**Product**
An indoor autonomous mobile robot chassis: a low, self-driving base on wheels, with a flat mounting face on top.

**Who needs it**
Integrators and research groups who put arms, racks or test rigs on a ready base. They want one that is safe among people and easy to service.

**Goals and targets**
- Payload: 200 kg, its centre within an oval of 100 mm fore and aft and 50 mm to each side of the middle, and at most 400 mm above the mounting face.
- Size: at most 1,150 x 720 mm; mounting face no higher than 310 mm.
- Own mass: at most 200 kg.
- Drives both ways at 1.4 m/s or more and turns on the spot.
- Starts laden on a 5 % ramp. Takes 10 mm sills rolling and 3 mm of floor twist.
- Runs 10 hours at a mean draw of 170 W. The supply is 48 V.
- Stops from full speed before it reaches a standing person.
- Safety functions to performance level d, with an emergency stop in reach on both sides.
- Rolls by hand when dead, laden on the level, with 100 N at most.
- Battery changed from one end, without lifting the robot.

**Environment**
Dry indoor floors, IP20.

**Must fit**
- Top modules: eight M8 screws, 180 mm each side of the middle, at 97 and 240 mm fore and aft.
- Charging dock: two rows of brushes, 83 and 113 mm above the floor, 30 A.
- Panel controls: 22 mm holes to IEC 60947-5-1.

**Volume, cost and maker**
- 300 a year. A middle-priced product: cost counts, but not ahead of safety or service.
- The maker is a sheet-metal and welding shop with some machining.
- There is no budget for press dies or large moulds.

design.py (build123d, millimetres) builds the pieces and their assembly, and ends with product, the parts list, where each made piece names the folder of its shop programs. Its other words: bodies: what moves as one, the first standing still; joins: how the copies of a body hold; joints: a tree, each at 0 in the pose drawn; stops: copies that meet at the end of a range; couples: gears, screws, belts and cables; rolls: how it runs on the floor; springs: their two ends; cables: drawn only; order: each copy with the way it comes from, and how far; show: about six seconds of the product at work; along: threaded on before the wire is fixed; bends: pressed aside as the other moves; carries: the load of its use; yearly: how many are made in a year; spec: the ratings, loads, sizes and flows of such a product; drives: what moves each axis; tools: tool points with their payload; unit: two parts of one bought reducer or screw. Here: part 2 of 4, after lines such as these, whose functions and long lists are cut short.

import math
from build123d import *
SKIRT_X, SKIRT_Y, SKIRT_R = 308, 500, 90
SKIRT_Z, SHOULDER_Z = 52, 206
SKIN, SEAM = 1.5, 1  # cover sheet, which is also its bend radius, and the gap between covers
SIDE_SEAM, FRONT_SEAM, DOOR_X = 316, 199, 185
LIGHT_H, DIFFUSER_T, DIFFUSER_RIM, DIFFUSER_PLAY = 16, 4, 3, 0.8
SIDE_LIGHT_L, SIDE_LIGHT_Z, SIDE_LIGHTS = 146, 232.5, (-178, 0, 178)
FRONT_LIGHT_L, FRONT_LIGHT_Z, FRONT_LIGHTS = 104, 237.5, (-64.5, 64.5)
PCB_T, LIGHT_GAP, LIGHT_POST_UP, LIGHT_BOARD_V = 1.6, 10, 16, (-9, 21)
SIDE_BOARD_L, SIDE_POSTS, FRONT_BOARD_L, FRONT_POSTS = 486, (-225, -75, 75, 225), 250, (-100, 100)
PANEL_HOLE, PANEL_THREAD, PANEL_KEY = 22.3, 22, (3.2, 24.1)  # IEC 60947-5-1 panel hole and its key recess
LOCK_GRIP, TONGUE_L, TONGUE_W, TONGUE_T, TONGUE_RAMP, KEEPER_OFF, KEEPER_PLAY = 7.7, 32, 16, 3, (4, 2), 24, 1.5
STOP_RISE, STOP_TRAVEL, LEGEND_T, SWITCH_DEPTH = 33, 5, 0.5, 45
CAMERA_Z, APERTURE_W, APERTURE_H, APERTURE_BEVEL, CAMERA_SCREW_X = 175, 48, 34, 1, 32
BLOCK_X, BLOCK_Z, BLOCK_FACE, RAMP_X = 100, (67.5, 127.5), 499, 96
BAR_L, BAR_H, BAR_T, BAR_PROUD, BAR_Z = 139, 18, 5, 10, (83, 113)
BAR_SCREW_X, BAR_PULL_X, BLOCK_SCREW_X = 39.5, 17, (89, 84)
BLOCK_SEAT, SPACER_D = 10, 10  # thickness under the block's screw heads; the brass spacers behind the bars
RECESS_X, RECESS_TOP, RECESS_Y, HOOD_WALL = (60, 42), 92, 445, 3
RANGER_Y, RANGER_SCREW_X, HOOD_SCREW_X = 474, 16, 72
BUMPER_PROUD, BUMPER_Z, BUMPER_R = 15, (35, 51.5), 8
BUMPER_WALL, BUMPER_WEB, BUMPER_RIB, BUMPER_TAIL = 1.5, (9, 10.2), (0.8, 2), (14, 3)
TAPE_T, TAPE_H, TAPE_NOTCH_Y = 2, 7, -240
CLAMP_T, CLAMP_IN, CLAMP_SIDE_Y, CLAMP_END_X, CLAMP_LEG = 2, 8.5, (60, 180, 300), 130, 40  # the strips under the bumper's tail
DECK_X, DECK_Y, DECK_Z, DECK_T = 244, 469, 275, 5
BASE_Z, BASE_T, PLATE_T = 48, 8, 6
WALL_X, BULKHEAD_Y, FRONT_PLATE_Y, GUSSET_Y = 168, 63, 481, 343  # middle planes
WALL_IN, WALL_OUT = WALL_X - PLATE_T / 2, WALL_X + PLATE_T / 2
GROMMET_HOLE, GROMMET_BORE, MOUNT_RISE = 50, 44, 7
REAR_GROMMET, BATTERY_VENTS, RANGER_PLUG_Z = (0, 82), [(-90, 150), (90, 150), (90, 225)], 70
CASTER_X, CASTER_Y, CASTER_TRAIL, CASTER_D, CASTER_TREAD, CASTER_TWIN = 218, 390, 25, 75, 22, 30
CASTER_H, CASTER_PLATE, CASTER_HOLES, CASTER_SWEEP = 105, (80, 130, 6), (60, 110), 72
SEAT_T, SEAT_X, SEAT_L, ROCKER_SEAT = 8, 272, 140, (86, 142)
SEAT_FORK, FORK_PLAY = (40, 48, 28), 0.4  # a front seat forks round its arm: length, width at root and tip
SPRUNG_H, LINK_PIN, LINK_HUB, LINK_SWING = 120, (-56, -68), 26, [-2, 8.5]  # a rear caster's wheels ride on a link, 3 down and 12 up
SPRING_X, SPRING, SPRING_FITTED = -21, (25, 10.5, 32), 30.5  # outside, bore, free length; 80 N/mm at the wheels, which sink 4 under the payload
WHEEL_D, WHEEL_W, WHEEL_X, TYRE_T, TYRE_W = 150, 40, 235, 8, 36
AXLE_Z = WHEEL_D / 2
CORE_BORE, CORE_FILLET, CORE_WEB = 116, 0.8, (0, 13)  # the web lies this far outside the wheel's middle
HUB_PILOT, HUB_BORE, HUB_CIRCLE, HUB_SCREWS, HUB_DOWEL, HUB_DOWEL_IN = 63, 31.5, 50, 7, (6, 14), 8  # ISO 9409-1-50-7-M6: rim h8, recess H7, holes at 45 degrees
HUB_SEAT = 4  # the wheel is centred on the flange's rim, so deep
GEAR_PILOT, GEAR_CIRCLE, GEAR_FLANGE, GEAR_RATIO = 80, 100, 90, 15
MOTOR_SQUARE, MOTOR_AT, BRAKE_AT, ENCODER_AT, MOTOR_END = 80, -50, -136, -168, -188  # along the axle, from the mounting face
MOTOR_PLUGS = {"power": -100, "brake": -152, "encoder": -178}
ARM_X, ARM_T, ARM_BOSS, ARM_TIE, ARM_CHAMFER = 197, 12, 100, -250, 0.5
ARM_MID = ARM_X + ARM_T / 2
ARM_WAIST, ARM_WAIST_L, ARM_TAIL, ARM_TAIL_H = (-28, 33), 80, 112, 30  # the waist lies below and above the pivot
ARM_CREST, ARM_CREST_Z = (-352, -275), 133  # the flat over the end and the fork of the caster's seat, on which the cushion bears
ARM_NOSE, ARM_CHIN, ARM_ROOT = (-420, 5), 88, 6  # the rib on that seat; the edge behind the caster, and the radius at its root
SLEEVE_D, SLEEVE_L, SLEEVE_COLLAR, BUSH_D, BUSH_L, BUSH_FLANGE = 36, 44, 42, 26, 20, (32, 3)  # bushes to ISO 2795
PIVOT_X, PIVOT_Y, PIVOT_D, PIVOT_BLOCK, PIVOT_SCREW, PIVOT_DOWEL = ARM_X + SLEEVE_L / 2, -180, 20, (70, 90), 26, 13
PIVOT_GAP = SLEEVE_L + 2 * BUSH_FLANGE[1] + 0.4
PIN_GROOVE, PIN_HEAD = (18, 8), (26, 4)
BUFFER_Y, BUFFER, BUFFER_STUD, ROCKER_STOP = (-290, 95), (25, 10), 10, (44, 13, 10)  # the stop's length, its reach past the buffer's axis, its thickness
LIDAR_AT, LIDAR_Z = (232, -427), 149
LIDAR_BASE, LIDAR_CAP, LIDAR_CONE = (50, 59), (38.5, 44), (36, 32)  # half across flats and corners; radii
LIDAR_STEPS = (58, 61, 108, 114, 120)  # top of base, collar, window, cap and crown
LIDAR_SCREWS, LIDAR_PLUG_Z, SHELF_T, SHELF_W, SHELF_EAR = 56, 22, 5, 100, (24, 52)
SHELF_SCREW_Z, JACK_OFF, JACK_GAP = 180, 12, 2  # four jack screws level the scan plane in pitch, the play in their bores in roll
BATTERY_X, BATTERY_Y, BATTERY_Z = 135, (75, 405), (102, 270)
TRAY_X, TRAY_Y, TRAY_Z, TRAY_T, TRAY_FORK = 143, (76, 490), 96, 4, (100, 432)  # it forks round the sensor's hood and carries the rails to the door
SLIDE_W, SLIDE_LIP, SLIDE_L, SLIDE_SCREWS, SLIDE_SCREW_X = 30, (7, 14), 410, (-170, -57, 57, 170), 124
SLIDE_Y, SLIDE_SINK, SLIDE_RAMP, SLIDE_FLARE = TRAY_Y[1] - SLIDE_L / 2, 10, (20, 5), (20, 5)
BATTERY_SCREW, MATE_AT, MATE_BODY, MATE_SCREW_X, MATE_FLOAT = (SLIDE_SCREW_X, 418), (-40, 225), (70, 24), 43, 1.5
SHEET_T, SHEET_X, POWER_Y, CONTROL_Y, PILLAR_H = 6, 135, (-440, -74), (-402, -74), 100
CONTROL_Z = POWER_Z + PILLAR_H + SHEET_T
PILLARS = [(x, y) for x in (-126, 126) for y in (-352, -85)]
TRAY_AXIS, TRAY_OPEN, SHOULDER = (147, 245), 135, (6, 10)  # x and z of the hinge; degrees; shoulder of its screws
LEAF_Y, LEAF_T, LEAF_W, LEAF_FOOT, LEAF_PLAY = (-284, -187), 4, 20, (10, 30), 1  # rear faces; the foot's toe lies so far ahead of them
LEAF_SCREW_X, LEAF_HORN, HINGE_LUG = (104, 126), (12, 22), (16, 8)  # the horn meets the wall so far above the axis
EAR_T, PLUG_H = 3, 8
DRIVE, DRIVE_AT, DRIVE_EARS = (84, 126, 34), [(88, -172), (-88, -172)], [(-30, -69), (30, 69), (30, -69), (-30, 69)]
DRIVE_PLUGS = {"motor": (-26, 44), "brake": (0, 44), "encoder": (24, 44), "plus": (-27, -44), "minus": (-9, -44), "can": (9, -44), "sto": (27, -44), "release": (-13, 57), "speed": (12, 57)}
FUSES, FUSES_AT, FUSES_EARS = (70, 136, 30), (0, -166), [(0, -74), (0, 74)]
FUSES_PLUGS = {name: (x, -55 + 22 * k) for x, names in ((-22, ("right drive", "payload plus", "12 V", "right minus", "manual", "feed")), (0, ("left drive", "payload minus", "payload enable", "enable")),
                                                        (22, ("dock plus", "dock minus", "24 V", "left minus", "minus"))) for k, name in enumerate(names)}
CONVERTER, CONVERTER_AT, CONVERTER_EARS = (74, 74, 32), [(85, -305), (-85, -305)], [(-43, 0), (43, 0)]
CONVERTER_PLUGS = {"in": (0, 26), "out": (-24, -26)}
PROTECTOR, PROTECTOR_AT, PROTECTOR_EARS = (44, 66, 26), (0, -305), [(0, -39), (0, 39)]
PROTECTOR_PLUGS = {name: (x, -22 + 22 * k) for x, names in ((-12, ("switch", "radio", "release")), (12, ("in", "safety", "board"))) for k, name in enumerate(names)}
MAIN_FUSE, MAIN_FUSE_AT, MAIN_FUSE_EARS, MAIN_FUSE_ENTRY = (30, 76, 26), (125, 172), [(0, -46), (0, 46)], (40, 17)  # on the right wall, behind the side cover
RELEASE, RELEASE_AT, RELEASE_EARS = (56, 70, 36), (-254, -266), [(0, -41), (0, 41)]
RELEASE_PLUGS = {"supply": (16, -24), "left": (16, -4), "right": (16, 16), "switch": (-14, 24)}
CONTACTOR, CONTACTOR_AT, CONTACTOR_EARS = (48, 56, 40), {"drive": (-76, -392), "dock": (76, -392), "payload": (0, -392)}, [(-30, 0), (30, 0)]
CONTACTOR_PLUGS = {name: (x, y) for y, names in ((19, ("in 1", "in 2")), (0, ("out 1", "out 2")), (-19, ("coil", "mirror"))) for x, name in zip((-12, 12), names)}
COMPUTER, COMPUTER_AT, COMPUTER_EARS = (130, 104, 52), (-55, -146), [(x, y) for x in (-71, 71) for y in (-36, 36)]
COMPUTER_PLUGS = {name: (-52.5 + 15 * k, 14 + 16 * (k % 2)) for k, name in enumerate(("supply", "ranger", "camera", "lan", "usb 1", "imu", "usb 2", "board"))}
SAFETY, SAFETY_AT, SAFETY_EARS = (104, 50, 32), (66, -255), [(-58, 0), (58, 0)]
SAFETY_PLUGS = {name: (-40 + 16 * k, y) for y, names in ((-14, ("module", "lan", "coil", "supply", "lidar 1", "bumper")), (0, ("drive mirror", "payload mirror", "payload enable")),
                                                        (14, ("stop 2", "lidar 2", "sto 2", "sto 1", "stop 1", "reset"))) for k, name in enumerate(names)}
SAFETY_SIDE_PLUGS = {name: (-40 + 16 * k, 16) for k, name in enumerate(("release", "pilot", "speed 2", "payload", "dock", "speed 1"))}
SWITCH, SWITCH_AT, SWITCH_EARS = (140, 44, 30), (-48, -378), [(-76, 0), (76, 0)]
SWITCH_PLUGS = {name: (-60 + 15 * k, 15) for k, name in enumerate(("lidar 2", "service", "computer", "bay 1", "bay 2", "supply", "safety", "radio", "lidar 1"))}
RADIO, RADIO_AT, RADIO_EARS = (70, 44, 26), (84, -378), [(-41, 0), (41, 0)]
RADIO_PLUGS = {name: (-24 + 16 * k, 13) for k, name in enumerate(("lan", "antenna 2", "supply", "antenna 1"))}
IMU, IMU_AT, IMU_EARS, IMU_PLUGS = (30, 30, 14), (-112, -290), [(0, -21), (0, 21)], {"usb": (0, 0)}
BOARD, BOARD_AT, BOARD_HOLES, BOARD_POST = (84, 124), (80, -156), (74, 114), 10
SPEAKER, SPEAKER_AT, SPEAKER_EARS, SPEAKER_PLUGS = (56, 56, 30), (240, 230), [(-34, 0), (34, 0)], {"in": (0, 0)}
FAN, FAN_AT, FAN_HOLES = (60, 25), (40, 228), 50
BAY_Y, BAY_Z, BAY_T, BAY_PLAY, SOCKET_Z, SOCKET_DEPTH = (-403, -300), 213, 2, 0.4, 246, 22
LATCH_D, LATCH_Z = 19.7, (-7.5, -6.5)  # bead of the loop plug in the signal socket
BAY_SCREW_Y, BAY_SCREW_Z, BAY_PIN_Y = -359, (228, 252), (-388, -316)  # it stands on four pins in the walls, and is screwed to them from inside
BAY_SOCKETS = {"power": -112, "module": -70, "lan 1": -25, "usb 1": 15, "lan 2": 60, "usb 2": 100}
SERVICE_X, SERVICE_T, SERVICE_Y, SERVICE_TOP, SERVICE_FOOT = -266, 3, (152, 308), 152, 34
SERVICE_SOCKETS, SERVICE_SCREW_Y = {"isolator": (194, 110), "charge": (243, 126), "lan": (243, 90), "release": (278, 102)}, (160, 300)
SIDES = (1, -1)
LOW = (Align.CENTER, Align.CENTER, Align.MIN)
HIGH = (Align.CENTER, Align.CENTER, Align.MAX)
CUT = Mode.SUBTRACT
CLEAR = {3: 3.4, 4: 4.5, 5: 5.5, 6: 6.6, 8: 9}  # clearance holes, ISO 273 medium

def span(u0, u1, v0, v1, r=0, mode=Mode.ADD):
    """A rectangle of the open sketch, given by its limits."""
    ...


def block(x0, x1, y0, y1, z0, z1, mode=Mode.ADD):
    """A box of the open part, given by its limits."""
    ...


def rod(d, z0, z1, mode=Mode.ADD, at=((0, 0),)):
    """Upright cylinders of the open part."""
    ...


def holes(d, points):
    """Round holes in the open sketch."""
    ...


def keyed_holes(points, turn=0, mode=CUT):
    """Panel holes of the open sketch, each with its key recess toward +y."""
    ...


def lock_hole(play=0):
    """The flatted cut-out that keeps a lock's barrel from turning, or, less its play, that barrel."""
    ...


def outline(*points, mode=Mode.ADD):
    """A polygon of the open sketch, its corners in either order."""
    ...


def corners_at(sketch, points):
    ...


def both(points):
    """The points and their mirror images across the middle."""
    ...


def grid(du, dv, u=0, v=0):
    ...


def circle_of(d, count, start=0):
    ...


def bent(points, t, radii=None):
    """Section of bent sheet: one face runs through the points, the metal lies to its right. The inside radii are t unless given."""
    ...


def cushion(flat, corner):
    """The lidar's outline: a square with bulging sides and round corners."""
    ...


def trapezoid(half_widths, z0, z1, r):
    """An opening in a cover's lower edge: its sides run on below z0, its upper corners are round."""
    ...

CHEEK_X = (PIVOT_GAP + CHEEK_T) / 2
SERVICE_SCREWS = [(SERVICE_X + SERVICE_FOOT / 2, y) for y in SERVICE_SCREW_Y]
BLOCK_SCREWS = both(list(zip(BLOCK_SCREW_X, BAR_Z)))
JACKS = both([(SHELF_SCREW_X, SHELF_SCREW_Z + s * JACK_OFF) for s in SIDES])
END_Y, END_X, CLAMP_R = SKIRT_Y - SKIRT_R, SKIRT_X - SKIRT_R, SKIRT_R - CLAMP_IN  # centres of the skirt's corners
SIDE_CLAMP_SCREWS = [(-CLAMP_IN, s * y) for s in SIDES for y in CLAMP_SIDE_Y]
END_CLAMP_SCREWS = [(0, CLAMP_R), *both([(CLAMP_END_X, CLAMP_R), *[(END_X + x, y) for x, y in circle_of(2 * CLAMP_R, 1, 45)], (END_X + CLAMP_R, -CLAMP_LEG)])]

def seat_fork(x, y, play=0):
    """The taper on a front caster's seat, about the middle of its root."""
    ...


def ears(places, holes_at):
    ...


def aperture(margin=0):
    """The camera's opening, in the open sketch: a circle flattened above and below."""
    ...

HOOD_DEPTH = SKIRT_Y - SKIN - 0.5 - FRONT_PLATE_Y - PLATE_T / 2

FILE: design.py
def make_camera_hood():
    with BuildPart() as hood:
        with BuildSketch():
            RectangleRounded(2 * CAMERA_SCREW_X + 12, 16, 5)
        extrude(amount=HOOD_WALL)
        with BuildSketch():
            aperture(2.5)
        extrude(amount=HOOD_DEPTH)
        with Locations((0, 0, 2)):
            Cone(9, APERTURE_W / 2, HOOD_DEPTH - 2, align=LOW, mode=CUT)
        for s in SIDES:
            block(-19, 19, s * APERTURE_H / 2, s * (APERTURE_H / 2 + 2.5), 0, HOOD_DEPTH)
        rod(15, 0, 2, CUT)
        rod(CLEAR[3], 0, HOOD_WALL, CUT, both([(CAMERA_SCREW_X, 0)]))
    return hood.part


HOOD_FRONT, HOOD_BACK, HOOD_TOP = SKIRT_Y - SKIN - 0.5 - RANGER_Y, RECESS_Y - RANGER_Y, RECESS_TOP - BASE_Z
HOOD_SLOPE = (RECESS_X[0] - RECESS_X[1]) / (RECESS_TOP - SKIRT_Z)


def hood_form(wall, front):
    """The recess, grown by a wall; back and front have a degree of draft."""
    height = HOOD_TOP + wall
    with BuildPart() as form:
        for z in (0, height):
            half, draft = RECESS_X[1] + (HOOD_TOP - z) * HOOD_SLOPE + wall * math.hypot(1, HOOD_SLOPE), z * math.tan(math.radians(1))
            with BuildSketch(Plane.XY.offset(z)):
                span(-half, half, HOOD_BACK - wall + draft, front - draft)
        loft()
        fillet([e for e in form.edges() if e.center().Z > 1 and e.center().Y < front - 2], HOOD_WALL / 2 + wall)
    return form.part


def hood_hollow():
    """The recess and the notch for the sensor's lead, both run on past the hood's ends."""
    recess = hood_form(0, HOOD_FRONT + 5)
    with BuildPart() as hollow:
        add(recess)
        extrude(Plane.XZ.offset(-HOOD_BACK) * trapezoid((9, 7), 0, RANGER_PLUG_Z - BASE_Z + 8, 5), amount=2 * HOOD_WALL, both=True)
    return hollow.part


def make_ranger_hood():
    """About the sensor's foot; open below and toward the rear."""
    outer, hollow = hood_form(HOOD_WALL, HOOD_FRONT), hood_hollow()
    with BuildPart() as hood:
        with BuildSketch():
            SlotCenterToCenter(2 * HOOD_SCREW_X, 14)
            holes(CLEAR[4], both([(HOOD_SCREW_X, 0)]))
        extrude(amount=HOOD_WALL)
        add(outer)
        add(hollow, mode=CUT)
    return hood.part


BLOCK_MID = sum(BAR_Z) / 2
BLOCK_T = BLOCK_FACE - FRONT_PLATE_Y - PLATE_T / 2


def make_contact_block():
    """Its back lies on z = 0; y is up."""
    rows, crest = [z - BLOCK_MID for z in BAR_Z], BLOCK_T + BAR_PROUD
    with BuildPart() as body:
        block(-BLOCK_X, BLOCK_X, BLOCK_Z[0] - BLOCK_MID, BLOCK_Z[1] - BLOCK_MID, 0, BLOCK_T)
        for y in rows:  # ramps lead the dock's brushes onto each bar
            with BuildSketch(Plane.XZ.offset(-y)):
                outline((RAMP_X, BLOCK_T), (BAR_L / 2, crest), (-BAR_L / 2, crest), (-RAMP_X, BLOCK_T))
                span(-BAR_L / 2 - 0.2, BAR_L / 2 + 0.2, crest - BAR_T, crest, mode=CUT)
            extrude(amount=BAR_H / 2, both=True)
        screws = [(x, z - BLOCK_MID) for x, z in BLOCK_SCREWS]
        rod(CLEAR[4], 0, crest, CUT, screws)
        rod(8, BLOCK_SEAT, crest, CUT, screws)
        rod(SPACER_D + 0.2, 0, crest, CUT, both([(BAR_SCREW_X, y) for y in rows]))  # current and clamping force pass through spacers
    return body.part


def make_contact_bar():
    with BuildPart() as bar:
        Box(BAR_L, BAR_H, BAR_T, align=HIGH)
        with Locations(*both([(BAR_SCREW_X, 0)])):
            CounterSinkHole(CLEAR[6] / 2, 6.72, counter_sink_angle=90)  # for ISO 10642 M6
        rod(3, -BAR_T, 0, CUT, both([(BAR_PULL_X, 0)]))  # M3, for pulling a worn bar
    return bar.part


def diffuser(length):
    """Its face lies on z = 0, flush with the cover."""
    with BuildPart() as lens:
        with BuildSketch():
            SlotOverall(length - DIFFUSER_PLAY, LIGHT_H - DIFFUSER_PLAY)
        extrude(amount=-SKIN)
        with BuildSketch(Plane.XY.offset(-SKIN)):
            SlotOverall(length + 2 * DIFFUSER_RIM, LIGHT_H + 2 * DIFFUSER_RIM)
        extrude(amount=SKIN - DIFFUSER_T)
    return lens.part


def make_side_diffuser():
    return diffuser(SIDE_LIGHT_L)


def make_front_diffuser():
    return diffuser(FRONT_LIGHT_L)


def light_board(length, posts):
    with BuildPart() as board:
        with BuildSketch():
            span(-length / 2, length / 2, *LIGHT_BOARD_V)
            holes(3.2, [(u, LIGHT_POST_UP) for u in posts])
        extrude(amount=PCB_T)
    return board.part


def make_side_light_board():
    return light_board(SIDE_BOARD_L, SIDE_POSTS)


def make_front_light_board():
    return light_board(FRONT_BOARD_L, FRONT_POSTS)


BUMPER_MID, BUMPER_LEG = sum(BUMPER_Z) / 2, END_Y - SIDE_SEAM - SEAM / 4
TAIL_Z = BASE_Z - BASE_T - BUMPER_TAIL[1]


def bumper_section():
    """x counts outward from the skirt's face. The rib in the nose closes the tape switch after 0.5; the chamber behind it then gives 9."""
    nose = BUMPER_PROUD - BUMPER_WALL
    with BuildSketch() as chambers:
        span(BUMPER_WALL - SKIN, nose, BUMPER_Z[0] + BUMPER_WALL, BUMPER_Z[1] - BUMPER_WALL)
        fillet(chambers.vertices().group_by(Axis.X)[-1], BUMPER_R - BUMPER_WALL)
        span(*BUMPER_WEB, *BUMPER_Z, mode=CUT)
        span(nose - BUMPER_RIB[0], nose, BUMPER_MID - BUMPER_RIB[1] / 2, BUMPER_MID + BUMPER_RIB[1] / 2, mode=CUT)
    with BuildSketch() as section:
        span(-SKIN, BUMPER_PROUD, *BUMPER_Z)
        fillet(section.vertices().group_by(Axis.X)[-1], BUMPER_R)
        span(-SKIN - BUMPER_TAIL[0], -SKIN, TAIL_Z, TAIL_Z + BUMPER_TAIL[1])  # clamped under the base plate
        add(chambers.sketch, mode=CUT)
    return section.sketch


def make_side_bumper():
    with BuildPart() as bumper:
        extrude(Plane.XZ * bumper_section(), amount=SIDE_SEAM - SEAM / 4, both=True)
        rod(CLEAR[4], TAIL_Z, TAIL_Z + BUMPER_TAIL[1], CUT, SIDE_CLAMP_SCREWS)
        with BuildSketch(Plane.YZ.offset(-SKIN)):  # for the tape switch's lead
            with Locations((TAPE_NOTCH_Y, BUMPER_MID)):
                Circle(2.5)
        extrude(amount=SKIN + BUMPER_WEB[1], mode=CUT)
    return bumper.part


def make_end_bumper():
    """The same profile, bent round the rear end; its origin is midway between the centres of its corners."""
    side = Plane.XZ * Pos(SKIRT_X, 0) * bumper_section()
    with BuildPart() as bumper:
        extrude(side, amount=BUMPER_LEG, dir=(0, -1, 0))
        revolve(side, Axis((END_X, 0, 0), (0, 0, 1)), 90)
        extrude(Plane.YZ * Pos(SKIRT_R, 0) * bumper_section(), amount=END_X, dir=(1, 0, 0))
        mirror(about=Plane.YZ)
        rod(CLEAR[4], TAIL_Z, TAIL_Z + BUMPER_TAIL[1], CUT, END_CLAMP_SCREWS)
    return bumper.part


def make_tape_switch():
    with BuildPart() as tape:
        with BuildSketch():
            for more, mode in ((BUMPER_WEB[1] + TAPE_T, Mode.ADD), (BUMPER_WEB[1], CUT)):
                RectangleRounded(2 * (SKIRT_X + more), 2 * (SKIRT_Y + more), SKIRT_R + more, mode=mode)
            span(SKIRT_X, SKIRT_X + BUMPER_PROUD, TAPE_NOTCH_Y + 5, TAPE_NOTCH_Y + 7, mode=CUT)  # its two ends
        extrude(amount=TAPE_H / 2, both=True)
    return tape.part


CLAMP_W = BUMPER_TAIL[0] - 1


def make_side_clamp():
    with BuildPart() as strip:
        with BuildSketch():
            span(-CLAMP_IN - CLAMP_W / 2, -CLAMP_IN + CLAMP_W / 2, SEAM - SIDE_SEAM, SIDE_SEAM - SEAM)
            holes(CLEAR[4], SIDE_CLAMP_SCREWS)
        extrude(amount=-CLAMP_T)
    return strip.part


def make_end_clamp():
    with BuildPart() as strip:
        with BuildSketch():
            for r, mode in ((CLAMP_R + CLAMP_W / 2, Mode.ADD), (CLAMP_R - CLAMP_W / 2, CUT)):
                span(-END_X - r, END_X + r, -SKIRT_Y, r, r, mode)
            span(-SKIRT_X, SKIRT_X, -SKIRT_Y, SEAM - BUMPER_LEG, mode=CUT)
            holes(CLEAR[4], END_CLAMP_SCREWS)
        extrude(amount=-CLAMP_T)
    return strip.part


# ---------------------------------------------------------------- drive units and casters

HUB_FACE = CORE_WEB[0] + HUB_SEAT
OUTPUT_AT = WHEEL_X + HUB_FACE - ARM_X
GEAR_SCREWS = circle_of(GEAR_CIRCLE, 4, 45)
HUB_HOLES = circle_of(HUB_CIRCLE, HUB_SCREWS + 1)
WHEEL_DOWEL, WHEEL_SCREWS = HUB_HOLES[:1], HUB_HOLES[1:]
PIN_L = PIVOT_BLOCK[1] - 1
PIN_GROOVES = [PIVOT_BLOCK[1] / 2 - s * CHEEK_X for s in SIDES]
BLOCK_ROOF, BLOCK_TOP, BLOCK_BEVEL = 38, 50, 12  # above the pin; the bevel clears the switches in the side pocket
BLOCK_THREAD, BLOCK_DOWEL = 16, (6.03, 9)  # depth of the M8 holes; a slip fit on the dowels


def make_swing_arm():
    """About the axle: x runs aft, y up, z across. Its nose lies on the front caster's seat."""
    half, tail, (low, high), seat_top = ARM_BOSS / 2, ARM_TAIL_H / 2, ARM_WAIST, CASTER_H + SEAT_T - AXLE_Z
    step, front, rear = ROCKER_SEAT[1] / 2 + ARM_ROOT - CASTER_Y, PIVOT_Y - ARM_WAIST_L / 2, PIVOT_Y + ARM_WAIST_L / 2
    belly = [(step, ARM_CHIN - AXLE_Z), (front, low), (rear, low), (-half, -half), (half, -half), (ARM_TAIL, -tail)]
    back = [(half, tail), (half, half), (-half, half), (rear, high), (front, high), *[(y, ARM_CREST_Z - AXLE_Z) for y in ARM_CREST[::-1]]]
    with BuildPart() as arm:
        with BuildSketch() as flat:
            outline(*belly, (ARM_TAIL, tail), *back, (ARM_NOSE[0], seat_top + ARM_NOSE[1]), (ARM_NOSE[0], seat_top), (step, seat_top))
            fillet(corners_at(flat, belly + back), 8)
            fillet(corners_at(flat, [(step, seat_top)]), ARM_ROOT)
            holes(GEAR_PILOT, [(0, 0)])
            holes(SLEEVE_D + 0.4, [(PIVOT_Y, 0)])
            holes(CLEAR[6], [*GEAR_SCREWS, (ARM_TIE, tail)])  # the last holds it on the fixture
        extrude(amount=ARM_T / 2, both=True)
        chamfer([e for e in arm.edges().filter_by(GeomType.CIRCLE) if e.is_closed and e.radius > SLEEVE_D], ARM_CHAMFER)
    return arm.part


def make_rocker_seat():
    """About its half thickness. Its fork is welded to both sides of the arm, above and below, and carries the caster's load past the step."""
    x, end, slot = ARM_MID - CASTER_X, ROCKER_SEAT[1] / 2, (ARM_T + FORK_PLAY) / 2
    with BuildPart() as seat:
        with BuildSketch():
            RectangleRounded(*ROCKER_SEAT, 4)
            outline(*seat_fork(x, end))
            span(x - slot, x + slot, end, end + 2 * SEAT_FORK[0], 2, CUT)
            holes(8, grid(*CASTER_HOLES))
        extrude(amount=SEAT_T / 2, both=True)
    return seat.part


def make_pivot_block():
    """A clevis in one piece, reamed in line, about its bore: x runs aft, y up, z along the pin."""
    (length, width), foot = PIVOT_BLOCK, BASE_Z - AXLE_Z
    sole = Plane.XZ.offset(-foot)
    with BuildPart() as body:
        block(-length / 2, length / 2, foot, BLOCK_TOP, -width / 2, width / 2)
        chamfer(body.edges().filter_by(Axis.X).group_by(Axis.Y)[-1].sort_by(Axis.Z)[-1], BLOCK_BEVEL)
        block(-length / 2, length / 2, foot, BLOCK_ROOF, -PIVOT_GAP / 2, PIVOT_GAP / 2, CUT)
        rod(PIVOT_D, -width, width, CUT)
        chamfer(body.edges().filter_by(GeomType.CIRCLE).sort_by(Axis.Z)[-1], 0.5)
        for d, depth, points in ((8, BLOCK_THREAD, grid(2 * PIVOT_SCREW, 2 * CHEEK_X)), (6, -foot, [(0, s * CHEEK_X) for s in SIDES]),  # M8; M6 set screws
                                 (*BLOCK_DOWEL, [(s * PIVOT_DOWEL, s * CHEEK_X) for s in SIDES])):
            with BuildSketch(sole):
                with Locations(*points):
                    Circle(d / 2)
            extrude(amount=-depth, mode=CUT)
    return body.part


PIN_D = PIVOT_D - 0.03  # f7 in the bushes


def make_pivot_pin():
    """Under its head at z = 0, toward -z."""
    with BuildPart() as pin:
        rod(PIN_HEAD[0], 0, PIN_HEAD[1])
        rod(PIN_D, -PIN_L, 0)
        chamfer(pin.edges().group_by(Axis.Z)[0] + pin.edges().group_by(Axis.Z)[-1], 1)
        for z in PIN_GROOVES:  # the set screws bear here, off the running face
            rod(PIN_HEAD[0], -z - PIN_GROOVE[1] / 2, -z + PIN_GROOVE[1] / 2, CUT)
            rod(PIN_GROOVE[0], -z - PIN_GROOVE[1] / 2, -z + PIN_GROOVE[1] / 2)
    return pin.part


def make_pivot_sleeve():
    """Welded into the arm round its collar, then bored."""
    with BuildPart() as sleeve:
        rod(SLEEVE_D, -SLEEVE_L / 2, ARM_T - SLEEVE_L / 2)
        rod(SLEEVE_COLLAR, ARM_T - SLEEVE_L / 2, SLEEVE_L / 2)
        rod(BUSH_D, -SLEEVE_L / 2, SLEEVE_L / 2, CUT)
        chamfer(sleeve.edges().group_by(Axis.Z)[0] + sleeve.edges().group_by(Axis.Z)[-1], 0.5)
    return sleeve.part


def make_pivot_bush():
    with BuildPart() as bush:
        rod(BUSH_FLANGE[0], 0, BUSH_FLANGE[1])
        rod(BUSH_D, BUSH_FLANGE[1] - BUSH_L, 0)
        rod(PIVOT_D, -BUSH_L, BUSH_L, CUT)
        chamfer(bush.edges().group_by(Axis.Z)[0], 0.6)
    return bush.part


def make_rocker_buffer(d, height):
    """It hangs under z = 0."""
    with BuildPart() as buffer:
        rod(d, -height, 0)
        rod(6, 0, BUFFER_STUD)
    return buffer.part


CORE_D = WHEEL_D - 2 * TYRE_T


def make_wheel_core():
    """About the wheel's middle, z outward."""
    with BuildPart() as core:
        Cylinder(CORE_D / 2, WHEEL_W)
        rod(CORE_BORE, -WHEEL_W / 2, CORE_WEB[0], CUT)
        rod(CORE_BORE, CORE_WEB[1], WHEEL_W / 2, CUT)
        rod(HUB_PILOT, CORE_WEB[0], HUB_FACE, CUT)
        rod(HUB_BORE, *CORE_WEB, CUT)
        rim = lambda d, *levels: [e for e in core.edges().filter_by(GeomType.CIRCLE) if abs(e.radius - d / 2) < 0.1 and round(e.arc_center.Z) in levels]
        fillet(rim(CORE_BORE, *CORE_WEB) + rim(HUB_PILOT, HUB_FACE), CORE_FILLET)
        chamfer(rim(HUB_PILOT, CORE_WEB[0]), 0.5)
        rod(CLEAR[6], *CORE_WEB, CUT, WHEEL_SCREWS)
        rod(HUB_DOWEL[0] + 0.2, *CORE_WEB, CUT, WHEEL_DOWEL)
    return core.part


TYRE_CROWN = 0.6


def make_tyre():
    """Narrower than its core, whose bare rims centre it in the mould."""
    r, half = WHEEL_D / 2, TYRE_W / 2
    with BuildPart() as tyre:
        with BuildSketch(Plane.XZ) as section:
            outline((CORE_D / 2, -half), (r - TYRE_CROWN, -half), (r, 0), (r - TYRE_CROWN, half), (CORE_D / 2, half))
            fillet(corners_at(section, [(r - TYRE_CROWN, -half), (r - TYRE_CROWN, half)]), 3)
        revolve(axis=Axis.Z)
    return tyre.part


# The gear motor is bought as one set. Its mounting face lies on z = 0, the wheel is at +z, y is up.
def motor_frame(z0, z1):
    with BuildPart() as frame:
        block(-MOTOR_SQUARE / 2, MOTOR_SQUARE / 2, -MOTOR_SQUARE / 2, MOTOR_SQUARE / 2, z0, z1)
        chamfer(frame.edges().filter_by(Axis.Z), 12)
    return frame.part


def make_gearbox_case():
    with BuildPart() as case:
        with BuildSketch():
            RectangleRounded(GEAR_FLANGE, GEAR_FLANGE, 6)
            holes(6, GEAR_SCREWS)
        extrude(amount=-12)
        rod(GEAR_PILOT - 0.03, 0, OUTPUT_AT - 6)
        chamfer(case.edges().group_by(Axis.Z)[-1], 1)
        rod(GEAR_PILOT, MOTOR_AT + 20, -12)
        with BuildSketch(Plane.XY.offset(MOTOR_AT)):
            RectangleRounded(MOTOR_SQUARE, MOTOR_SQUARE, 8)
        extrude(amount=20)
        rod(56, -10, OUTPUT_AT, CUT)  # output bearings and second stage
        rod(31, MOTOR_AT, 0, CUT)
    return case.part


def make_gearbox_output():
    with BuildPart() as output:
        rod(55.9, -9.9, OUTPUT_AT - 5.9)
        rod(HUB_PILOT - 0.03, OUTPUT_AT - 5.9, OUTPUT_AT)
        chamfer(output.edges().group_by(Axis.Z)[-1], 0.6)
        rod(HUB_BORE, OUTPUT_AT - 6, OUTPUT_AT, CUT)
        rod(6, OUTPUT_AT - 14, OUTPUT_AT, CUT, WHEEL_SCREWS)
        rod(HUB_DOWEL[0], OUTPUT_AT - HUB_DOWEL_IN, OUTPUT_AT, CUT, WHEEL_DOWEL)
        rod(13, -10, 8, CUT)
    return output.part


def make_motor_stator():
    with BuildPart() as stator:
        add(motor_frame(BRAKE_AT, MOTOR_AT))
        block(-11, 11, MOTOR_SQUARE / 2, MOTOR_SQUARE / 2 + 12, MOTOR_PLUGS["power"] - 11, MOTOR_PLUGS["power"] + 11)
        rod(41, BRAKE_AT + 12, MOTOR_AT - 12, CUT)
        rod(19.1, BRAKE_AT, MOTOR_AT, CUT)
    return stator.part

def make_motor_rotor():
    with BuildPart() as rotor:
        rod(12, MOTOR_AT, 7)  # sun pinion
        rod(30, MOTOR_AT + 1, MOTOR_AT + 26)  # clamping hub
        rod(19, BRAKE_AT, MOTOR_AT + 1)
        rod(40, BRAKE_AT + 12.1, MOTOR_AT - 12.1)  # magnets
        rod(10, MOTOR_END + 6, BRAKE_AT)
    return rotor.part


def make_motor_brake():
    with BuildPart() as brake:
        add(motor_frame(ENCODER_AT, BRAKE_AT))
        block(-7, 7, MOTOR_SQUARE / 2, MOTOR_SQUARE / 2 + 12, MOTOR_PLUGS["brake"] - 7, MOTOR_PLUGS["brake"] + 7)
        rod(10.1, ENCODER_AT, BRAKE_AT, CUT)
        rod(24, BRAKE_AT - 1, BRAKE_AT, CUT)
    return brake.part


def make_motor_encoder():
    with BuildPart() as encoder:
        rod(70, MOTOR_END, ENCODER_AT)
        fillet(encoder.edges().group_by(Axis.Z)[0], 3)
        block(-7, 7, 30, MOTOR_SQUARE / 2 + 12, MOTOR_PLUGS["encoder"] - 6, MOTOR_PLUGS["encoder"] + 6)
        rod(10.1, MOTOR_END + 5, ENCODER_AT, CUT)
    return encoder.part


# The casters are bought. A plate's top lies on z = 0 and its wheels trail toward +x.
CASTER_AXLE_Z, SPRUNG_AXLE_Z = CASTER_D / 2 - CASTER_H, CASTER_D / 2 - SPRUNG_H
CASTER_LEG, CASTER_HEAD_Z = CASTER_TWIN - CASTER_TREAD - 1, -CASTER_PLATE[2] - 21
SPRING_Z = CASTER_HEAD_Z - SPRING_FITTED


def make_caster_plate():
    w, length, t = CASTER_PLATE
    with BuildPart() as plate:
        with BuildSketch():
            RectangleRounded(w, length, 8)
            holes(CLEAR[8], grid(*CASTER_HOLES))
        extrude(amount=-t)
        rod(72, -t - 7, -t)
        rod(30, -t - 14, -t)  # king pin
        rod(40, -t - 17, -t - 14)
    return plate.part


def swivel_head():
    """The ring of the open part that turns on the king pin."""
    t = CASTER_PLATE[2]
    rod(72, CASTER_HEAD_Z, -t - 7.1)
    rod(30.1, -t - 14, 0, CUT)
    rod(40.2, -t - 17.1, -t - 13.9, CUT)


def twin_axle(z):
    """The end of a leg of the open part, with the axle for both wheels."""
    with Locations(Plane.XZ * Pos(CASTER_TRAIL, z)):
        Cylinder(14.5, CASTER_LEG)
        Cylinder(6, CASTER_TWIN + CASTER_TREAD - 2)
        with Locations(*[(0, 0, s * (CASTER_TWIN / 2 + CASTER_TREAD / 2 - 2.4)) for s in SIDES]):
            Cylinder(9, 3)


def make_caster_fork():
    with BuildPart() as fork:
        swivel_head()
        with BuildSketch(Plane.XZ):
            outline((-30, CASTER_HEAD_Z + 1), (34, CASTER_HEAD_Z + 1), (CASTER_TRAIL + 14, CASTER_AXLE_Z), (CASTER_TRAIL - 12, CASTER_AXLE_Z - 7))
        extrude(amount=CASTER_LEG / 2, both=True)
        twin_axle(CASTER_AXLE_Z)
    return fork.part


def make_sprung_fork():
    (x, z), gap = LINK_PIN, LINK_HUB / 2 + 0.1
    with BuildPart() as fork:
        swivel_head()
        with BuildSketch(Plane.XZ):
            outline((SPRING_X - 10, CASTER_HEAD_Z), (SPRING_X + 16, CASTER_HEAD_Z), (x + 7, z - 7), (x - 8, z + 5))
            with Locations(LINK_PIN):
                Circle(10)
        extrude(amount=gap + 4, both=True)
        block(2 * x, 0, -gap, gap, -SPRUNG_H, CASTER_HEAD_Z, CUT)
        with Locations(Plane.XZ * Pos(x, z)):
            Cylinder(4, 2 * gap)
        rod(SPRING[1] - 1, CASTER_HEAD_Z - 6, CASTER_HEAD_Z, at=[(SPRING_X, 0)])
    return fork.part


def make_sprung_link():
    x, z = LINK_PIN
    with BuildPart() as link:
        with BuildSketch(Plane.XZ):
            outline((x, z + 8), (SPRING_X - 10, SPRING_Z - 1), (SPRING_X + 10, SPRING_Z - 1), (CASTER_TRAIL, SPRUNG_AXLE_Z + 14), (CASTER_TRAIL, SPRUNG_AXLE_Z - 14), (x, z - 8))
        extrude(amount=CASTER_LEG / 2, both=True)
        twin_axle(SPRUNG_AXLE_Z)
        with Locations(Plane.XZ * Pos(x, z)):
            Cylinder(9, LINK_HUB)
            Cylinder(4.05, LINK_HUB, mode=CUT)
        rod(SPRING[0], SPRING_Z - 4, SPRING_Z, at=[(SPRING_X, 0)])  # the spring's seat and spigot
        rod(SPRING[1] - 1, SPRING_Z, SPRING_Z + 6, at=[(SPRING_X, 0)])
    return link.part


def make_caster_wheel():
    """z points away from the fork."""
    with BuildPart() as wheel:
        Cylinder(CASTER_D / 2, CASTER_TREAD)
        fillet(wheel.edges().filter_by(GeomType.CIRCLE), 3)
        rod(32, CASTER_TREAD / 2 - 4, CASTER_TREAD, CUT)
        rod(12.1, -CASTER_TREAD, CASTER_TREAD, CUT)
    return wheel.part


# ---------------------------------------------------------------- trays, panels and electrics

POWER_SCREWS = ears(DRIVE_AT, DRIVE_EARS) + ears([FUSES_AT], FUSES_EARS) + ears(CONVERTER_AT, CONVERTER_EARS) + ears([PROTECTOR_AT], PROTECTOR_EARS) + ears(CONTACTOR_AT.values(), CONTACTOR_EARS)
CONTROL_SCREWS = ears([COMPUTER_AT], COMPUTER_EARS) + ears([SAFETY_AT], SAFETY_EARS) + ears([SWITCH_AT], SWITCH_EARS) + ears([RADIO_AT], RADIO_EARS) + ears([IMU_AT], IMU_EARS)
BOARD_POSTS = grid(*BOARD_HOLES, *BOARD_AT)
LEAF_SCREWS = [(x, y - sum(LEAF_FOOT) / 2) for y in LEAF_Y for x in LEAF_SCREW_X]


def make_power_tray():
    with BuildPart() as tray:
        with BuildSketch():
            span(-SHEET_X, SHEET_X, *POWER_Y, 6)
            holes(CLEAR[6], PILLARS)
            holes(4, POWER_SCREWS)
        extrude(amount=-SHEET_T)
    return tray.part


def make_control_tray():
    with BuildPart() as tray:
        with BuildSketch():
            span(-SHEET_X, SHEET_X, *CONTROL_Y, 6)
            holes(CLEAR[6], PILLARS)
            holes(4, CONTROL_SCREWS + LEAF_SCREWS)
            holes(3, BOARD_POSTS)
        extrude(amount=-SHEET_T)
    return tray.part


def make_hinge_leaf():
    """About the hinge's axis, its rear face on y = 0. Its foot lies under the control tray."""
    half, sole, gap = LEAF_W / 2, CONTROL_Z - SHEET_T - LEAF_T - TRAY_AXIS[1], WALL_IN - TRAY_AXIS[0]
    screws = [(x - TRAY_AXIS[0], -sum(LEAF_FOOT) / 2) for x in LEAF_SCREW_X]
    section = bent([(0, 0), (0, sole), (-LEAF_FOOT[1], sole)], LEAF_T)
    with BuildPart() as leaf:
        extrude(Plane.YZ * section, amount=half, both=True)
        with BuildSketch(Plane.XY.offset(sole)):
            span(screws[0][0] - 8, -half, -LEAF_FOOT[0], -LEAF_FOOT[1])
            holes(CLEAR[4], screws)
        extrude(amount=LEAF_T)
        with BuildSketch(Plane.XZ):
            Circle(half)
            with Locations(Rot(0, 0, TRAY_OPEN)):
                outline((half, 0), (gap, LEAF_HORN[0]), (gap, LEAF_HORN[1]), (-half, LEAF_HORN[0]), (-half, 0))
        extrude(amount=LEAF_T)
        with Locations(Plane.XZ):
            Cylinder(CLEAR[6] / 2, 2 * LEAF_T, mode=CUT)
    return leaf.part


def make_hinge_lug():
    """About the hinge's axis; its screw seats on z = 0 and the wall lies at +x."""
    width, t = HINGE_LUG
    with BuildPart() as lug:
        with BuildSketch():
            Circle(width / 2)
            span(0, WALL_IN - TRAY_AXIS[0], -width / 2, width / 2)
            holes(5, [(0, 0)])
        extrude(amount=-t)
    return lug.part


def make_control_board():
    with BuildPart() as board:
        with BuildSketch():
            Rectangle(*BOARD)
            holes(3.2, grid(*BOARD_HOLES))
        extrude(amount=PCB_T)
    return board.part


def make_connector_bay():
    (front, rear), half, top, edge = BAY_Y, WALL_IN - BAY_PLAY, DECK_Z - 1, 2 * BAY_T
    along = bent([(rear, top), (rear, BAY_Z), (front, BAY_Z), (front, top)], BAY_T)
    across = bent([(half, top), (half, BAY_Z), (-half, BAY_Z), (-half, top)], BAY_T)
    with BuildPart() as bay:
        extrude(Plane.YZ * along, amount=half - edge - 2, both=True)
        extrude(Plane.XZ.offset(-rear + edge + 2) * across, amount=rear - front - 2 * edge - 4, dir=(0, -1, 0))
        with BuildSketch(Plane.XZ.offset(-rear)):
            with Locations(*[(x, SOCKET_Z) for x in BAY_SOCKETS.values()]):
                Circle(PANEL_HOLE / 2)
        extrude(amount=BAY_T, mode=CUT)
        with BuildSketch(Plane.YZ):
            with Locations(*[(BAY_SCREW_Y, z) for z in BAY_SCREW_Z]):
                Circle(CLEAR[4] / 2)
        extrude(amount=half, both=True, mode=CUT)
    return bay.part


def make_service_panel():
    section = bent([(SERVICE_X + SERVICE_FOOT, BASE_Z), (SERVICE_X, BASE_Z), (SERVICE_X, SERVICE_TOP)], SERVICE_T)
    with BuildPart() as panel:
        extrude(Plane.XZ.offset(-SERVICE_Y[1]) * section, amount=SERVICE_Y[1] - SERVICE_Y[0], dir=(0, -1, 0))
        with BuildSketch(Plane.YZ.offset(SERVICE_X)):
            keyed_holes(SERVICE_SOCKETS.values(), 180, Mode.ADD)
        extrude(amount=SERVICE_T, mode=CUT)
        rod(CLEAR[4], BASE_Z, BASE_Z + SERVICE_T, CUT, SERVICE_SCREWS)
    return panel.part


SHELF_REACH = -LIDAR_AT[1] - GUSSET_Y - PLATE_T / 2 - JACK_GAP


def make_lidar_shelf():
    """About the middle of the lidar's foot. Its two ears, at +y, are drawn against the jack screws in the gusset."""
    half, (ear_w, ear_h) = SHELF_W / 2, SHELF_EAR
    section = bent([(SHELF_REACH, ear_h), (SHELF_REACH, -SHELF_T), (-LIDAR_SCREWS / 2 - 12, -SHELF_T)], SHELF_T)
    with BuildPart() as shelf:
        extrude(Plane.YZ * section, amount=half, both=True)
        fillet(shelf.edges().filter_by(Axis.Z).group_by(Axis.Y)[0], 15)
        block(ear_w - half, half - ear_w, SHELF_REACH - 3 * SHELF_T, SHELF_REACH, -SHELF_T, ear_h, CUT)  # the leads pass between the ears
        rod(CLEAR[5], -SHELF_T, 0, CUT, grid(LIDAR_SCREWS, LIDAR_SCREWS))
        with BuildSketch(Plane.XZ.offset(-SHELF_REACH)):
            with Locations(*[(x, z - LIDAR_Z) for x, z in JACKS]):
                Circle(2.5)
        extrude(amount=SHELF_T, mode=CUT)
    return shelf.part


SLIDE_T = BATTERY_Z[0] - TRAY_Z


def make_battery_rail():
    """About its middle, on the line of its screws; the lip is at +x. Both ends are alike, so one piece serves both sides."""
    outer, half = TRAY_X - SLIDE_SCREW_X, SLIDE_L / 2
    (run, rise), (flare, spread), inner = SLIDE_RAMP, SLIDE_FLARE, outer - SLIDE_LIP[0]
    end = half - run - 10
    with BuildPart() as rail:
        with BuildSketch(Plane.YZ.offset(outer)):
            outline((half, 0), (half, SLIDE_T - rise), (half - run, SLIDE_T), (run - half, SLIDE_T), (-half, SLIDE_T - rise), (-half, 0))
        extrude(amount=-SLIDE_W)
        with BuildSketch():
            outline((outer, end), (inner + spread, end), (inner, end - flare), (inner, flare - end), (inner + spread, -end), (outer, -end))
        extrude(amount=SLIDE_LIP[1])
        rod(CLEAR[6], 0, SLIDE_T, CUT, [(0, s * (BATTERY_SCREW[1] - SLIDE_Y)) for s in SIDES])
        with Locations(*[(0, y, SLIDE_T) for y in SLIDE_SCREWS]):
            CounterSinkHole(CLEAR[4] / 2, SLIDE_SINK / 2, counter_sink_angle=90)  # ISO 10642 M4, sunk 0.5
    return rail.part


MATE_PLUGS = {"plus": -22, "minus": 22, "can": 0}
POLES, POLE_D, POLE_TIP = [(MATE_PLUGS[name], 0) for name in ("plus", "minus")], 8, 40


def make_battery():
    (y0, y1), (z0, z1), (x, z), (w, h) = BATTERY_Y, BATTERY_Z, MATE_AT, MATE_BODY
    with BuildPart() as pack:
        block(-BATTERY_X, BATTERY_X, y0, y1, z0, z1)
        fillet(pack.edges().filter_by(Axis.Z), 6)
        block(x - w / 2 - 0.3, x + w / 2 + 0.3, y0, y0 + 17, z - h / 2 - 0.3, z + h / 2 + 0.3, CUT)  # blind-mating socket
        with BuildSketch(Plane.XZ.offset(-y0)):
            with Locations(*[(x + u, z) for u, _ in POLES]):
                Circle(POLE_D / 2)
        extrude(amount=-POLE_TIP, mode=CUT)
        block(-BATTERY_SCREW[0] - 8, BATTERY_SCREW[0] + 8, y1 - 3, y1 + 3, z0, z0 + 30)  # fixing angle, level with its underside
        block(-BATTERY_SCREW[0] - 8, BATTERY_SCREW[0] + 8, y1, BATTERY_SCREW[1] + 11, z0, z0 + 3)
        rod(7, z0, z0 + 3, CUT, both([BATTERY_SCREW]))
        with BuildSketch(Plane.XY.offset(z0 + 58)):  # handle
            span(-60, 60, y1 - 10, y1 + 38, 10)
            span(-50, 50, y1, y1 + 28, 4, CUT)
        extrude(amount=12)
    return pack.part


def make_battery_plug():
    """Its flange lies on z = 0, its nose points to +z."""
    w, h = MATE_BODY
    with BuildPart() as plug:
        with BuildSketch():
            RectangleRounded(2 * MATE_SCREW_X + 12, h + 6, 4)
            holes(CLEAR[4], both([(MATE_SCREW_X, 0)]))
        extrude(amount=EAR_T)
        with BuildSketch(Plane.XY.offset(-12)):
            RectangleRounded(w, h, 3)
        extrude(amount=37)
        chamfer(plug.edges().group_by(Axis.Z)[-1], 2)
        rod(11, -18, -12, at=[(MATE_PLUGS["can"], 0)])
        rod(POLE_D, -12, 25, CUT, POLES)
    return plug.part


def make_battery_contact():
    with BuildPart() as pin:
        rod(11, -18, -12)
        rod(POLE_D, -12, POLE_TIP)
        chamfer(pin.edges().group_by(Axis.Z)[-1], 1.5)
    return pin.part


def unit(size, ears_at, top=None, side=None, facing=1, fins=0):
    """A bought box on z = 0 with its screw ears, and its plugs on top or in the side that faces +y or -y."""
    w, length, h = size
    with BuildPart() as box:
        with BuildSketch():
            RectangleRounded(w, length, 3)
        extrude(amount=h)
        with BuildSketch():
            for x, y in ears_at:
                across = abs(x) > w / 2
                with Locations((x - math.copysign(4, x), y) if across else (x, y - math.copysign(4, y))):
                    RectangleRounded(*((18, 12) if across else (12, 18)), 3)
            holes(CLEAR[4], ears_at)
        extrude(amount=EAR_T)
        for x, y in (top or {}).values():
            block(x - 5.5, x + 5.5, y - 5.5, y + 5.5, h, h + PLUG_H)
        for x, z in (side or {}).values():
            block(x - 6, x + 6, facing * length / 2, facing * (length / 2 + PLUG_H), z - 5, z + 5)
        if fins:
            with Locations((0, 0, h)), GridLocations(8, 0, int(w / 8) - 1, 1):
                Box(4, fins, 12, mode=CUT)
    return box.part


def make_servo_drive():
    return unit(DRIVE, DRIVE_EARS, top=DRIVE_PLUGS, fins=60)


def make_fuse_block():
    return unit(FUSES, FUSES_EARS, top=FUSES_PLUGS)


def make_converter():
    return unit(CONVERTER, CONVERTER_EARS, top=CONVERTER_PLUGS, fins=36)


def make_circuit_protector():
    return unit(PROTECTOR, PROTECTOR_EARS, top=PROTECTOR_PLUGS)


def make_brake_release_unit():
    return unit(RELEASE, RELEASE_EARS, top=RELEASE_PLUGS)


def make_main_fuse():
    """A cable enters at each end, under the cover."""
    holder, (reach, height) = unit(MAIN_FUSE, MAIN_FUSE_EARS), MAIN_FUSE_ENTRY
    with BuildPart() as fuse:
        add(holder)
        with Locations(Plane.XZ * Pos(0, height)):
            Cylinder(6, 2 * reach)
    return fuse.part


def make_contactor():
    return unit(CONTACTOR, CONTACTOR_EARS, top=CONTACTOR_PLUGS)


def make_computer():
    return unit(COMPUTER, COMPUTER_EARS, side=COMPUTER_PLUGS, facing=-1, fins=COMPUTER[1])


def make_safety_controller():
    return unit(SAFETY, SAFETY_EARS, top=SAFETY_PLUGS, side=SAFETY_SIDE_PLUGS, facing=-1)


def make_ethernet_switch():
    return unit(SWITCH, SWITCH_EARS, side=SWITCH_PLUGS)


def make_wireless_client():
    return unit(RADIO, RADIO_EARS, side=RADIO_PLUGS)


def make_inertial_sensor():
    return unit(IMU, IMU_EARS, top=IMU_PLUGS)


def make_speaker():
    box = unit(SPEAKER, SPEAKER_EARS, top=SPEAKER_PLUGS)
    with BuildPart() as speaker:
        add(box)
        Cone(24, 8, 8, align=LOW, mode=CUT)
    return speaker.part


def make_fan():
    side, t = FAN
    with BuildPart() as fan:
        with BuildSketch():
            RectangleRounded(side, side, 4)
            holes(side - 3, [(0, 0)])
            holes(4, grid(FAN_HOLES, FAN_HOLES))
        extrude(amount=t)
        rod(26, 2, t)
        with BuildSketch(Plane.XY.offset(t)):  # finger guard
            for r in (23, 17):
                Circle(r + 0.8)
                Circle(r - 0.8, mode=CUT)
            Rectangle(side - 2, 3)
            Rectangle(3, side - 2)
        extrude(amount=-2)
        with Locations((0, 0, t / 2)), PolarLocations(19, 7):
            Box(15, 1, 16, rotation=(40, 0, 0))
    return fan.part


def make_lidar():
    base, collar, window, cap, top = LIDAR_STEPS
    with BuildPart() as lidar:
        extrude(cushion(*LIDAR_BASE), amount=base, dir=(0, 0, 1))
        fillet(lidar.edges().group_by(Axis.Z)[-1], 1.5)
        extrude(Pos(0, 0, base) * cushion(LIDAR_BASE[0] - 5, LIDAR_BASE[1] - 5), amount=collar - base, dir=(0, 0, 1))
        rod(2 * LIDAR_CONE[1] - 6, collar, window)  # measuring head
        extrude(Pos(0, 0, window) * cushion(*LIDAR_CAP), amount=cap - window, dir=(0, 0, 1))
        fillet(lidar.edges().group_by(Axis.Z)[-1], 2)
        with BuildSketch(Plane.XZ):  # the cap's shallow crown
            with BuildLine():
                crown = TangentArc((0, top), (LIDAR_CAP[0] - 2.5, cap), tangent=(1, 0))
                Polyline(crown @ 1, (0, cap), crown @ 0)
            make_face()
        revolve(axis=Axis.Z)
        rod(5, 0, 10, CUT, grid(LIDAR_SCREWS, LIDAR_SCREWS))
        with BuildSketch(Plane.XZ.offset(-LIDAR_BASE[0] - 14)):  # M12 plugs
            with Locations(*both([(10, LIDAR_PLUG_Z)])):
                Circle(7)
        extrude(amount=18)
    return lidar.part


def make_lidar_window():
    with BuildPart() as window:
        with Locations((0, 0, LIDAR_STEPS[1])):
            Cone(*LIDAR_CONE, LIDAR_STEPS[2] - LIDAR_STEPS[1], align=LOW)
        rod(2 * LIDAR_CONE[1] - 5, 0, LIDAR_STEPS[3], CUT)
    return window.part


CAMERA_DEPTH, RANGER = 22, (50, 34, 38)


def make_camera():
    """Its front lies on z = 0 and it looks toward +z."""
    with BuildPart() as camera:
        with BuildSketch():
            RectangleRounded(2 * CAMERA_SCREW_X + 12, 32, 6)
        extrude(amount=-CAMERA_DEPTH + 6)
        block(-6, 6, -5, 5, -CAMERA_DEPTH, 0)
        rod(14, 0, PLATE_T + 3)
        fillet(camera.edges().group_by(Axis.Z)[-1], 1.5)
        rod(3, -10, 0, CUT, both([(CAMERA_SCREW_X, 0)]))
    return camera.part


def make_ranger():
    w, depth, h = RANGER
    with BuildPart() as ranger:
        with BuildSketch():
            RectangleRounded(w, depth, 4)
        extrude(amount=h)
        with BuildSketch(Plane.XZ.offset(-depth / 2)):
            with Locations(*both([(11, h / 2 + 4)])):
                Circle(7)
        extrude(amount=2, mode=CUT)
        rod(4, 0, 10, CUT, both([(RANGER_SCREW_X, 0)]))
    return ranger.part


# Panel parts: the panel's front lies on z = 0.
def key_lug(z0, z1):
    """A lug of the open part, for the key recess of its panel hole."""
    block(0.1 - PANEL_KEY[0] / 2, PANEL_KEY[0] / 2 - 0.1, PANEL_THREAD / 2 - 1, PANEL_KEY[1] - PANEL_HOLE / 2 - 0.2, z0, z1)


def make_stop_body():
    with BuildPart() as body:
        rod(29, 0, 13)
        fillet(body.edges().group_by(Axis.Z)[-1], 1)
        rod(PANEL_THREAD, -13, 0)
        key_lug(-SKIN, 0)
        rod(24.2, 4, 13, CUT)
    return body.part


def make_stop_head():
    with BuildPart() as head:
        with BuildSketch(Plane.XZ) as section:
            outline((0, 4 + STOP_TRAVEL), (12, 4 + STOP_TRAVEL), (12, 13 + STOP_TRAVEL), (13.5, 13 + STOP_TRAVEL), (13.5, STOP_RISE - 11), (20, STOP_RISE - 7), (20, STOP_RISE - 1.5), (0, STOP_RISE))
            fillet(corners_at(section, [(20, STOP_RISE - 1.5), (20, STOP_RISE - 7), (13.5, STOP_RISE - 11)]), 2)
        revolve(axis=Axis.Z)
    return head.part


def make_stop_legend():
    with BuildPart() as disc:
        with BuildSketch():
            Circle(30)
            keyed_holes([(0, 0)])
        extrude(amount=LEGEND_T)
    return disc.part


def make_contact_blocks():
    with BuildPart() as blocks:
        block(-14.5, 14.5, -14.5, 14.5, -19, -13)
        fillet(blocks.edges().filter_by(Axis.Z), 3)
        for s in SIDES:
            block(s * 0.2, s * 10, -17, 17, -SWITCH_DEPTH, -19)
    return blocks.part


def make_button_bezel():
    with BuildPart() as bezel:
        rod(29.5, 0, 11)
        fillet(bezel.edges().group_by(Axis.Z)[-1], 1.5)
        rod(PANEL_THREAD, -13, 0)
        key_lug(0.2 - SKIN, 0)
        rod(22.7, 2, 11, CUT)
    return bezel.part


def make_button_cap():
    with BuildPart() as cap:
        rod(22.5, 6, 11)
        fillet(cap.edges().group_by(Axis.Z)[-1], 0.8)
    return cap.part


def make_selector_knob():
    with BuildPart() as knob:
        rod(22.5, 2, 13)
        with BuildSketch(Plane.XY.offset(13)):
            SlotOverall(22, 7, rotation=90)
        extrude(amount=11)
    return knob.part


def make_antenna():
    """Folded: the whip lies along +x."""
    with BuildPart() as antenna:
        rod(13, 0, 8)
        rod(6, -9, 0)
        with Locations((0, 0, 12)):
            Box(13, 10, 10)
        fillet(antenna.edges().filter_by(Axis.Y).group_by(Axis.Z)[-1], 4)
        with BuildSketch(Plane.XY.offset(12)) as half:
            outline((4, 0), (4, 4.6), (34, 4.6), (40, 4.2), (113, 3), (113, 0))
            fillet(corners_at(half, [(113, 3)]), 2)
        revolve(axis=Axis((0, 0, 12), (1, 0, 0)))
    return antenna.part


def make_lock_barrel():
    with BuildPart() as barrel:
        rod(28, 0, 2)
        with Locations((0, 0, 2)):
            Cone(14, 11, 5, align=LOW)
        extrude(lock_hole(0.1), amount=14, dir=(0, 0, -1))
        rod(16.1, 3, 7, CUT)
        rod(12.1, -14, 3, CUT)
    return barrel.part


def make_lock_plug():
    with BuildPart() as plug:
        rod(16, 3, 7)
        rod(12, -14.1, 3)
        rod(11, 3.5, 7, CUT)  # tubular keyway
        rod(7, 3.5, 7)
    return plug.part


def make_lock_tongue():
    """Cranked forward; locked, it points to +x. Its grip is set on the threaded spindle."""
    front, back, (run, rise) = -14.1, -14.1 - TONGUE_T, TONGUE_RAMP
    with BuildPart() as tongue:
        with BuildSketch(Plane.XZ):
            outline((-8, front), (15.5, front), (15.5, -LOCK_GRIP), (TONGUE_L, -LOCK_GRIP), (TONGUE_L, -LOCK_GRIP - TONGUE_T), (15.5 + TONGUE_T, -LOCK_GRIP - TONGUE_T), (15.5 + TONGUE_T, back), (-8, back))
        extrude(amount=TONGUE_W / 2, both=True)
        chamfer(tongue.edges().filter_by(Axis.Z).group_by(Axis.X)[-1], 4)
        with BuildSketch(Plane.YZ.offset(TONGUE_L)):  # ramps on both edges and the tip draw the cover in
            for s in SIDES:
                outline((s * (TONGUE_W / 2 - run), -LOCK_GRIP), (s * TONGUE_W / 2, -LOCK_GRIP), (s * TONGUE_W / 2, -LOCK_GRIP - rise))
        extrude(amount=15.5 - TONGUE_L, mode=CUT)
        with BuildSketch(Plane.XZ):
            outline((TONGUE_L - run, -LOCK_GRIP), (TONGUE_L, -LOCK_GRIP), (TONGUE_L, -LOCK_GRIP - rise))
        extrude(amount=TONGUE_W / 2, both=True, mode=CUT)
        add(hex_prism(13, back - 4, back))
        rod(8, back - 7, back)
    return tongue.part


def socket(mouth):
    with BuildPart() as shell:
        rod(27, 0, 3)
        chamfer(shell.edges().group_by(Axis.Z)[-1], 0.8)
        rod(PANEL_THREAD, -13, 0)
        rod(16, -SOCKET_DEPTH, -13)
        with BuildSketch(Plane.XY.offset(3)):
            if isinstance(mouth, tuple):
                Rectangle(*mouth)
            else:
                Circle(9.5)
                Circle(8, mode=CUT)
                with Locations(*circle_of(10, mouth)):  # female contacts, sunk in their insulator
                    Circle(1.35 if mouth < 5 else 0.7)
        extrude(amount=-11, mode=CUT)
    return shell.part


def make_power_socket():
    return socket(4)


def make_signal_socket():
    with BuildPart() as shell:
        add(socket(8))
        with BuildSketch(Plane.XY.offset(LATCH_Z[0] - 0.1)):  # groove for the plug's latch
            Circle(LATCH_D / 2 + 0.1)
            Circle(9, mode=CUT)
        extrude(amount=LATCH_Z[1] - LATCH_Z[0] + 0.2, mode=CUT)
    return shell.part


def make_loop_plug():
    """About its socket. It bridges both channels of the top module's stop loop while no module is fitted."""
    with BuildPart() as plug:
        rod(21, 3, 31)
        chamfer(plug.edges().group_by(Axis.Z)[-1], 1.5)
        rod(18.8, LATCH_Z[0], 3)
        rod(LATCH_D, *LATCH_Z)
        chamfer(plug.edges().group_by(Axis.Z)[0], 0.5)
        rod(17.8, LATCH_Z[0], 3, CUT)
        with BuildSketch(Plane.XY.offset(3)):  # the sleeve is slit into latching fingers
            with PolarLocations(9.4, 8):
                Rectangle(2, 2)
        extrude(amount=LATCH_Z[0] - 3, mode=CUT)
        rod(1.3, -5, 3, at=circle_of(10, 8))
    return plug.part


def make_ethernet_socket():
    return socket((11.8, 9))


def make_usb_socket():
    return socket((12.5, 5.1))


ISOLATOR_DEPTH, ISOLATOR_STUD = 30, 13


def make_isolator():
    with BuildPart() as body:
        with BuildSketch(Plane.XY.offset(-SERVICE_T)):
            RectangleRounded(52, 52, 8)
        extrude(amount=SERVICE_T + PLUG_H - ISOLATOR_DEPTH)
        rod(14, -ISOLATOR_DEPTH, -10, at=both([(ISOLATOR_STUD, 0)]))
        rod(PANEL_THREAD, -SERVICE_T, 9)
        key_lug(-SERVICE_T, -0.5)
        rod(10.1, -4, 9, CUT)
        rod(16.2, -8.1, -3.9, CUT)
    return body.part


def make_isolator_shaft():
    with BuildPart() as shaft:
        rod(16, -8, -4)
        rod(10, -4, 9.2)
        block(-3, 3, -3, 3, 9.2, 16)
        rod(3, 7, 16, CUT)
    return shaft.part


def make_isolator_handle():
    with BuildPart() as handle:
        rod(30, 9.2, 13)
        with BuildSketch(Plane.XY.offset(13)):
            SlotOverall(42, 10, rotation=90)
        extrude(amount=10)
        block(-3, 3, -3, 3, 9.2, 16, CUT)
        rod(CLEAR[3], 16, 19, CUT)
        rod(6.5, 19, 23, CUT)
    return handle.part


LUG_REACH, LUG_L = 15, 16


def make_cable_lug():
    """A right-angled ring terminal, its barrel at +x."""
    with BuildPart() as lug:
        with BuildSketch():
            Circle(6)
            span(0, LUG_REACH, -4, 4)
            holes(6.4, [(0, 0)])
        extrude(amount=1.6)
        rod(8, 0, LUG_L, at=[(LUG_REACH, 0)])
    return lug.part


def make_cable_mount():
    """A tie on its adhesive base; the cable runs along x."""
    with BuildPart() as mount:
        with BuildSketch():
            RectangleRounded(19, 19, 2)
        extrude(amount=2.5)
        with BuildSketch(Plane.YZ):
            with Locations((0, MOUNT_RISE)):
                Circle(4.7)
                Circle(3.7, mode=CUT)
        extrude(amount=1.8, both=True)
    return mount.part


def make_grommet():
    with BuildPart() as grommet:
        Cylinder(GROMMET_HOLE / 2, PLATE_T)
        for s in SIDES:
            rod(GROMMET_HOLE + 5, s * PLATE_T / 2, s * (PLATE_T / 2 + 2))
        rod(GROMMET_BORE, -PLATE_T, PLATE_T, CUT)
    return grommet.part


# ---------------------------------------------------------------- standard parts

FINE = {10: 1, 22: 1.5}
PITCH = {3: 0.5, 4: 0.7, 5: 0.8, 6: 1, 8: 1.25, **FINE}
CAP_HEAD = {3: (5.5, 2.5), 4: (7, 3), 5: (8.5, 4), 6: (10, 5), 8: (13, 6)}  # head, key


def hex_prism(flats, z0, z1):
    with BuildPart() as prism:
        with BuildSketch(Plane.XY.offset(z0)):
            RegularPolygon(flats / 2, 6, major_radius=False)
        extrude(amount=z1 - z0)
    return prism.part
